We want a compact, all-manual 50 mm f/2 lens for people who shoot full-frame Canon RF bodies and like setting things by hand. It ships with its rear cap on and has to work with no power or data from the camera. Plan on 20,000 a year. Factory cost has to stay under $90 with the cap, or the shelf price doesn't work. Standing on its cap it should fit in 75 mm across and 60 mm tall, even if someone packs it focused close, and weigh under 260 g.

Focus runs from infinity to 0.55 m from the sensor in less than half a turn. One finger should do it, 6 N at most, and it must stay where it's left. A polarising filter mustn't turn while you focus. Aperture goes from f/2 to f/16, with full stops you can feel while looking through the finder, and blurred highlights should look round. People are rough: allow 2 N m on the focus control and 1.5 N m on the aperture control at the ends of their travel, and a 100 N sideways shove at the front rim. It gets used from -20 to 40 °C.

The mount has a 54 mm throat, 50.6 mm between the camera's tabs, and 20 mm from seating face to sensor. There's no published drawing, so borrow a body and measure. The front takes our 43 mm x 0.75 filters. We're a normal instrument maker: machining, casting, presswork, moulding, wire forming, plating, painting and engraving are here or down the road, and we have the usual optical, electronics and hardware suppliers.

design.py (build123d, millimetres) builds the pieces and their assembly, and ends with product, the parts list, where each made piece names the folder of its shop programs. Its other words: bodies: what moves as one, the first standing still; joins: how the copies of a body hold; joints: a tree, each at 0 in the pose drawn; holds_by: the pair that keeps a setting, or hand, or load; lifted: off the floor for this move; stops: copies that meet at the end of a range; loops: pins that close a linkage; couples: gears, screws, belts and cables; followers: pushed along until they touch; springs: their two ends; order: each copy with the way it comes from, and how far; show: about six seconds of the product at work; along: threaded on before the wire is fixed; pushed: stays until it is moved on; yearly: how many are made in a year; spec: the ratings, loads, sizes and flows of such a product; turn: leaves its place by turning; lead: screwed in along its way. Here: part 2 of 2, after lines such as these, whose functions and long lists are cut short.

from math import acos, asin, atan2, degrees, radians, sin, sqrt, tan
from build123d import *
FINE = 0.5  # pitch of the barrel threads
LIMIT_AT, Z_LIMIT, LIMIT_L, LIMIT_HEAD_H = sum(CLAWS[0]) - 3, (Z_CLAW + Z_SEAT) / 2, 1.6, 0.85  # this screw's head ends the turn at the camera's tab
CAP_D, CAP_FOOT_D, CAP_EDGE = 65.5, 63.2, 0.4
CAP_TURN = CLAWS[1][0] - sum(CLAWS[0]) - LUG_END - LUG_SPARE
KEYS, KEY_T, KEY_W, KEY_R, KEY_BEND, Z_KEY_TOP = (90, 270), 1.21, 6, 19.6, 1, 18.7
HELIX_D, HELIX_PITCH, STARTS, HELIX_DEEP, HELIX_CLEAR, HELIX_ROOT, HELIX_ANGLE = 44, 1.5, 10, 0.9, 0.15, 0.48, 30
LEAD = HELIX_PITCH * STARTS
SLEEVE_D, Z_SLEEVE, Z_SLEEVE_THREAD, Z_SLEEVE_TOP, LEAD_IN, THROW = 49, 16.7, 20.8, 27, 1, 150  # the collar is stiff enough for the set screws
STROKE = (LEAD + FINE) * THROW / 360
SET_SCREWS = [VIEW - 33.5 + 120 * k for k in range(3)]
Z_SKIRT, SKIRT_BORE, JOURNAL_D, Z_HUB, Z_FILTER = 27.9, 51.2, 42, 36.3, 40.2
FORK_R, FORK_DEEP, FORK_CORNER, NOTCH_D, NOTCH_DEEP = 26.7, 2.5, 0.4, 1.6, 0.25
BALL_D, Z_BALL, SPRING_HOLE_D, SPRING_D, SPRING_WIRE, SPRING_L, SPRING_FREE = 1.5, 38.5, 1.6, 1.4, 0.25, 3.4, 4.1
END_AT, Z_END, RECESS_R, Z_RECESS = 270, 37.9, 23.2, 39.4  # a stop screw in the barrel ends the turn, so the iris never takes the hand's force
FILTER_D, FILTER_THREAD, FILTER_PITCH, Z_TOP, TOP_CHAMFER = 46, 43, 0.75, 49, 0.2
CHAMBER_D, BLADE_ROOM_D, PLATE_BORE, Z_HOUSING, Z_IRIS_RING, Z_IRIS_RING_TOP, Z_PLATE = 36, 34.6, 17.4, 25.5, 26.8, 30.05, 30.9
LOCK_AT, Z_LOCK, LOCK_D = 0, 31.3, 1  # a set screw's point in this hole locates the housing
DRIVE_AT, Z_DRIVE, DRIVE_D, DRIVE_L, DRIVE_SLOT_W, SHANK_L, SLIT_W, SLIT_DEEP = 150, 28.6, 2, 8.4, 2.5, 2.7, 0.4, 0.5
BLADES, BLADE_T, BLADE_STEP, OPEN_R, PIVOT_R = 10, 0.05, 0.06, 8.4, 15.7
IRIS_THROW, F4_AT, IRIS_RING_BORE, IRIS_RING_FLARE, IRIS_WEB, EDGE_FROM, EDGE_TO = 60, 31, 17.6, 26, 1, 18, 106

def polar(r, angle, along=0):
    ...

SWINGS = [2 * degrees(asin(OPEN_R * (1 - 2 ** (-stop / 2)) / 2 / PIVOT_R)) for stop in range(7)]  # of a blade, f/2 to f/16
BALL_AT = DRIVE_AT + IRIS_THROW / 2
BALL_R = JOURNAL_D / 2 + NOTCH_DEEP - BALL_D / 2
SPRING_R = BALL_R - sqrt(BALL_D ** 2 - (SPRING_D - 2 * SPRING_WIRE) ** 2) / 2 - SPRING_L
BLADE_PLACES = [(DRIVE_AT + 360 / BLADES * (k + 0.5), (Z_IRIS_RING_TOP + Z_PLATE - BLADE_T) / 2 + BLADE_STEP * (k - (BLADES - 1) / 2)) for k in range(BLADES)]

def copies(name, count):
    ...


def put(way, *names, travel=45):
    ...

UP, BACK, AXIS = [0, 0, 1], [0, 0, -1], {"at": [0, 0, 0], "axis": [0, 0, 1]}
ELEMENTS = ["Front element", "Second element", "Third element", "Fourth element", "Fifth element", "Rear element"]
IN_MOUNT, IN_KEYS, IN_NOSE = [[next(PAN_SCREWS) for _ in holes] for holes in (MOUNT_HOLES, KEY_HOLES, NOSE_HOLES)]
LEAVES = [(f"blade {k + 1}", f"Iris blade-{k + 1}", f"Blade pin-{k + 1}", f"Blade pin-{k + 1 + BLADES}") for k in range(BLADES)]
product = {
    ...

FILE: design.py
    "bodies": {
        "frame": ["Base barrel-1", "Bayonet-1"],
        "cap": ["Rear cap-1", "Lug ring-1"],
        "focus": ["Helicoid sleeve-1", "Focus ring-1", "Stop screw-1", *copies("Set screw", len(SET_SCREWS))],
        "optics": [f"{name}-1" for name in ("Lens barrel", "Iris housing", "Split ring", "Click spring", "Middle spacer", "Front spacer", "Front retainer", "Rear cell",
                                            "Rear spacer", "Rear retainer", "Filter ring", "Name ring", *ELEMENTS)] + ["Stop screw-2", "Set screw-4", *IN_NOSE],
        "aperture": ["Aperture ring-1"],
        "iris": ["Iris ring-1", "Drive pin-1"],
        "ball": ["Click ball-1"],
        **{name: parts for name, *parts in LEAVES},
    },

    # Every screw, the name ring, the rear cell and both retainers go in with thread locker; the joins list only their threads
    "joins": [["Fourth element-1", "Fifth element-1", "glue"], ["Light baffle-1", "Bayonet-1", "glue"], ["Lug ring-1", "Rear cap-1", "glue"],
              ["Split ring-1", "Iris housing-1", "snap"], *[[stud, leaf, "stake"] for _, leaf, *studs in LEAVES for stud in studs]],
    "joints": [
        # To set infinity, a far target is focused; then the set screws are loosened, and the ring alone is turned to its stop and locked.
        {"name": "focus", "type": "screw", "on": "frame", "moves": "focus", **AXIS, "pitch": FINE, "range": [0, THROW]},
        {"name": "extension", "type": "slide", "on": "frame", "moves": "optics", **AXIS, "range": [0, STROKE]},
        {"name": "aperture", "type": "hinge", "on": "optics", "moves": "aperture", "at": [0, 0, Z_BALL], "axis": UP, "range": [0, IRIS_THROW],
         "holds_by": ["Click ball-1", "Aperture ring-1"]},
        {"name": "iris", "type": "hinge", "on": "optics", "moves": "iris", "at": [0, 0, Z_DRIVE], "axis": UP, "range": [0, IRIS_THROW]},
        {"name": "click", "type": "slide", "on": "optics", "moves": "ball", "at": polar(BALL_R, BALL_AT) + (0, 0, Z_BALL), "axis": polar(1, BALL_AT), "range": [-NOTCH_DEEP, 0]},
        *[{"name": name, "type": "hinge", "on": "iris", "moves": name, "at": polar(PIVOT_R, angle) + (0, 0, Z_IRIS_RING_TOP), "axis": UP, "range": [0, SWINGS[-1]]}
          for (name, *_), (angle, _) in zip(LEAVES, BLADE_PLACES)],
        # The cap's turn ends wherever its wedges bite, and their friction holds it there; turned back past its lugs it comes off
        {"name": "cap", "type": "hinge", "on": "frame", "moves": "cap", **AXIS, "range": [-CAP_TURN, 0], "lifted": True, "holds_by": ["Lug ring-1", "Bayonet-1"]},
    ],
    "stops": [*[{"joint": "focus", "at": end, "between": ["Stop screw-1", "Base barrel-1"]} for end in (0, THROW)],
              *[{"joint": "aperture", "at": end, "between": ["Aperture ring-1", "Stop screw-2"]} for end in (0, IRIS_THROW)],
              *[{"joint": "cap", "at": end, "between": ["Lug ring-1", "Bayonet-1"]} for end in (0, -CAP_TURN)]],
    "loops": [{"between": ["aperture", "iris"], "type": "slot", "at": polar(SKIRT_BORE / 2, DRIVE_AT) + (0, 0, Z_DRIVE), "axis": polar(1, DRIVE_AT), "along": UP}],
    "couples": [{"follows": "extension", "drive": "focus", "ratio": STROKE / THROW, "between": ["Lens barrel-1", "Helicoid sleeve-1"], "left": True, "starts": STARTS}],
    "followers": [{"joint": "click", "between": ["Click ball-1", "Aperture ring-1"], "toward": 1},
                  *[{"joint": name, "between": [control, "Iris housing-1"], "pushed": True} for name, _, _, control in LEAVES]],
    "springs": [{"copy": "Click spring-1", "from": ["optics", polar(SPRING_R, BALL_AT) + (0, 0, Z_BALL)], "to": ["ball", polar(SPRING_R + SPRING_L, BALL_AT) + (0, 0, Z_BALL)]}],
    "order": [
        *[{"group": name, "steps": [{"put": [leaf]}, *put(BACK, pivot, travel=3), *put(UP, control, travel=3)]} for name, leaf, pivot, control in LEAVES],
        {"group": "iris unit", "steps": [{"put": ["Iris ring-1"]}, *put(UP, *[f"@{name}" for name, *_ in LEAVES], "Iris housing-1", travel=10), *put(BACK, "Split ring-1", travel=10)]},
        {"group": "doublet", "steps": [{"put": ["Fourth element-1"]}, *put(BACK, "Fifth element-1")]},
        {"group": "rear group", "steps": [{"put": ["Rear cell-1"]}, *put(BACK, "@doublet", "Rear spacer-1", "Rear element-1", "Rear retainer-1")]},
        {"group": "optics", "steps": [
            {"put": ["Lens barrel-1"]},
            *put(BACK, "@iris unit"),
            *put(polar(1, LOCK_AT), "Set screw-4", travel=10),
            *put(polar(1, DRIVE_AT), "Drive pin-1", travel=10),
            *put(UP, "Third element-1", "Middle spacer-1", "Second element-1", "Front spacer-1", "Front element-1", "Front retainer-1"),
            *put(BACK, "@rear group"),
            *put(polar(1, END_AT), "Stop screw-2", travel=10),
            # Grease holds the ball until the cone in the aperture ring presses it in; rubber tools turn the front retainer and name ring
            *put(polar(1, BALL_AT), "Click spring-1", "Click ball-1", travel=15),
            *put(UP, "Aperture ring-1", "Filter ring-1", *IN_NOSE, "Name ring-1")]},
        {"group": "focus ring", "steps": [{"put": ["Focus ring-1"]}, *put(BACK, "Stop screw-1", travel=10)]},
        {"group": "mount", "steps": [{"put": ["Bayonet-1"]}, *put(polar(1, LIMIT_AT), "Mount stop screw-1", travel=10), *put(UP, "Light baffle-1")]},
        {"group": "cap", "steps": [{"put": ["Rear cap-1"]}, *put(UP, "Lug ring-1", travel=10)]},
        {"put": ["Base barrel-1"]},
        *put(UP, "Helicoid sleeve-1", "@focus ring"),
        *[step for name, angle in zip(copies("Set screw", len(SET_SCREWS)), SET_SCREWS) for step in put(polar(1, angle), name, travel=10)],
        {"put": ["@optics"], "from": UP, "travel": 30, "lead": -LEAD, "at": [0, 0, 0]},
        *[{"put": names, "from": BACK, "travel": 15} for names in (copies("Guide key", len(KEYS)), IN_KEYS)],
        *put(BACK, "@mount"),
        {"put": IN_MOUNT, "from": BACK, "travel": 15},
        {"put": ["@cap"], "from": BACK, "travel": 15, "turn": {**AXIS, "angle": 5 - CAP_TURN}},
    ],
    "show": [{"move": {"focus": THROW}, "seconds": 1.8}, {"move": {"aperture": IRIS_THROW}, "seconds": 1.5},
             {"move": {"aperture": 0}, "seconds": 1.2}, {"move": {"focus": 0}, "seconds": 1.5}],
    "spec": {"size": [CAP_D, CAP_D, Z_TOP], "grams": 212 + 12,  # lens and cap
             "mates": [["Filter ring-1", "M43x0.75"]],
             "loads": [{"joint": "focus", "newton_metres": 2}, {"joint": "aperture", "newton_metres": 1.5},
                       {"on": "Filter ring-1", "newtons": 100, "way": [1, 0, 0], "at": [-FILTER_D / 2, 0, Z_TOP - 1]}],
             "work": [{"drive": "focus", "by": "finger", "out": "extension", "travel": 6.4, "newtons": 2}]},
}
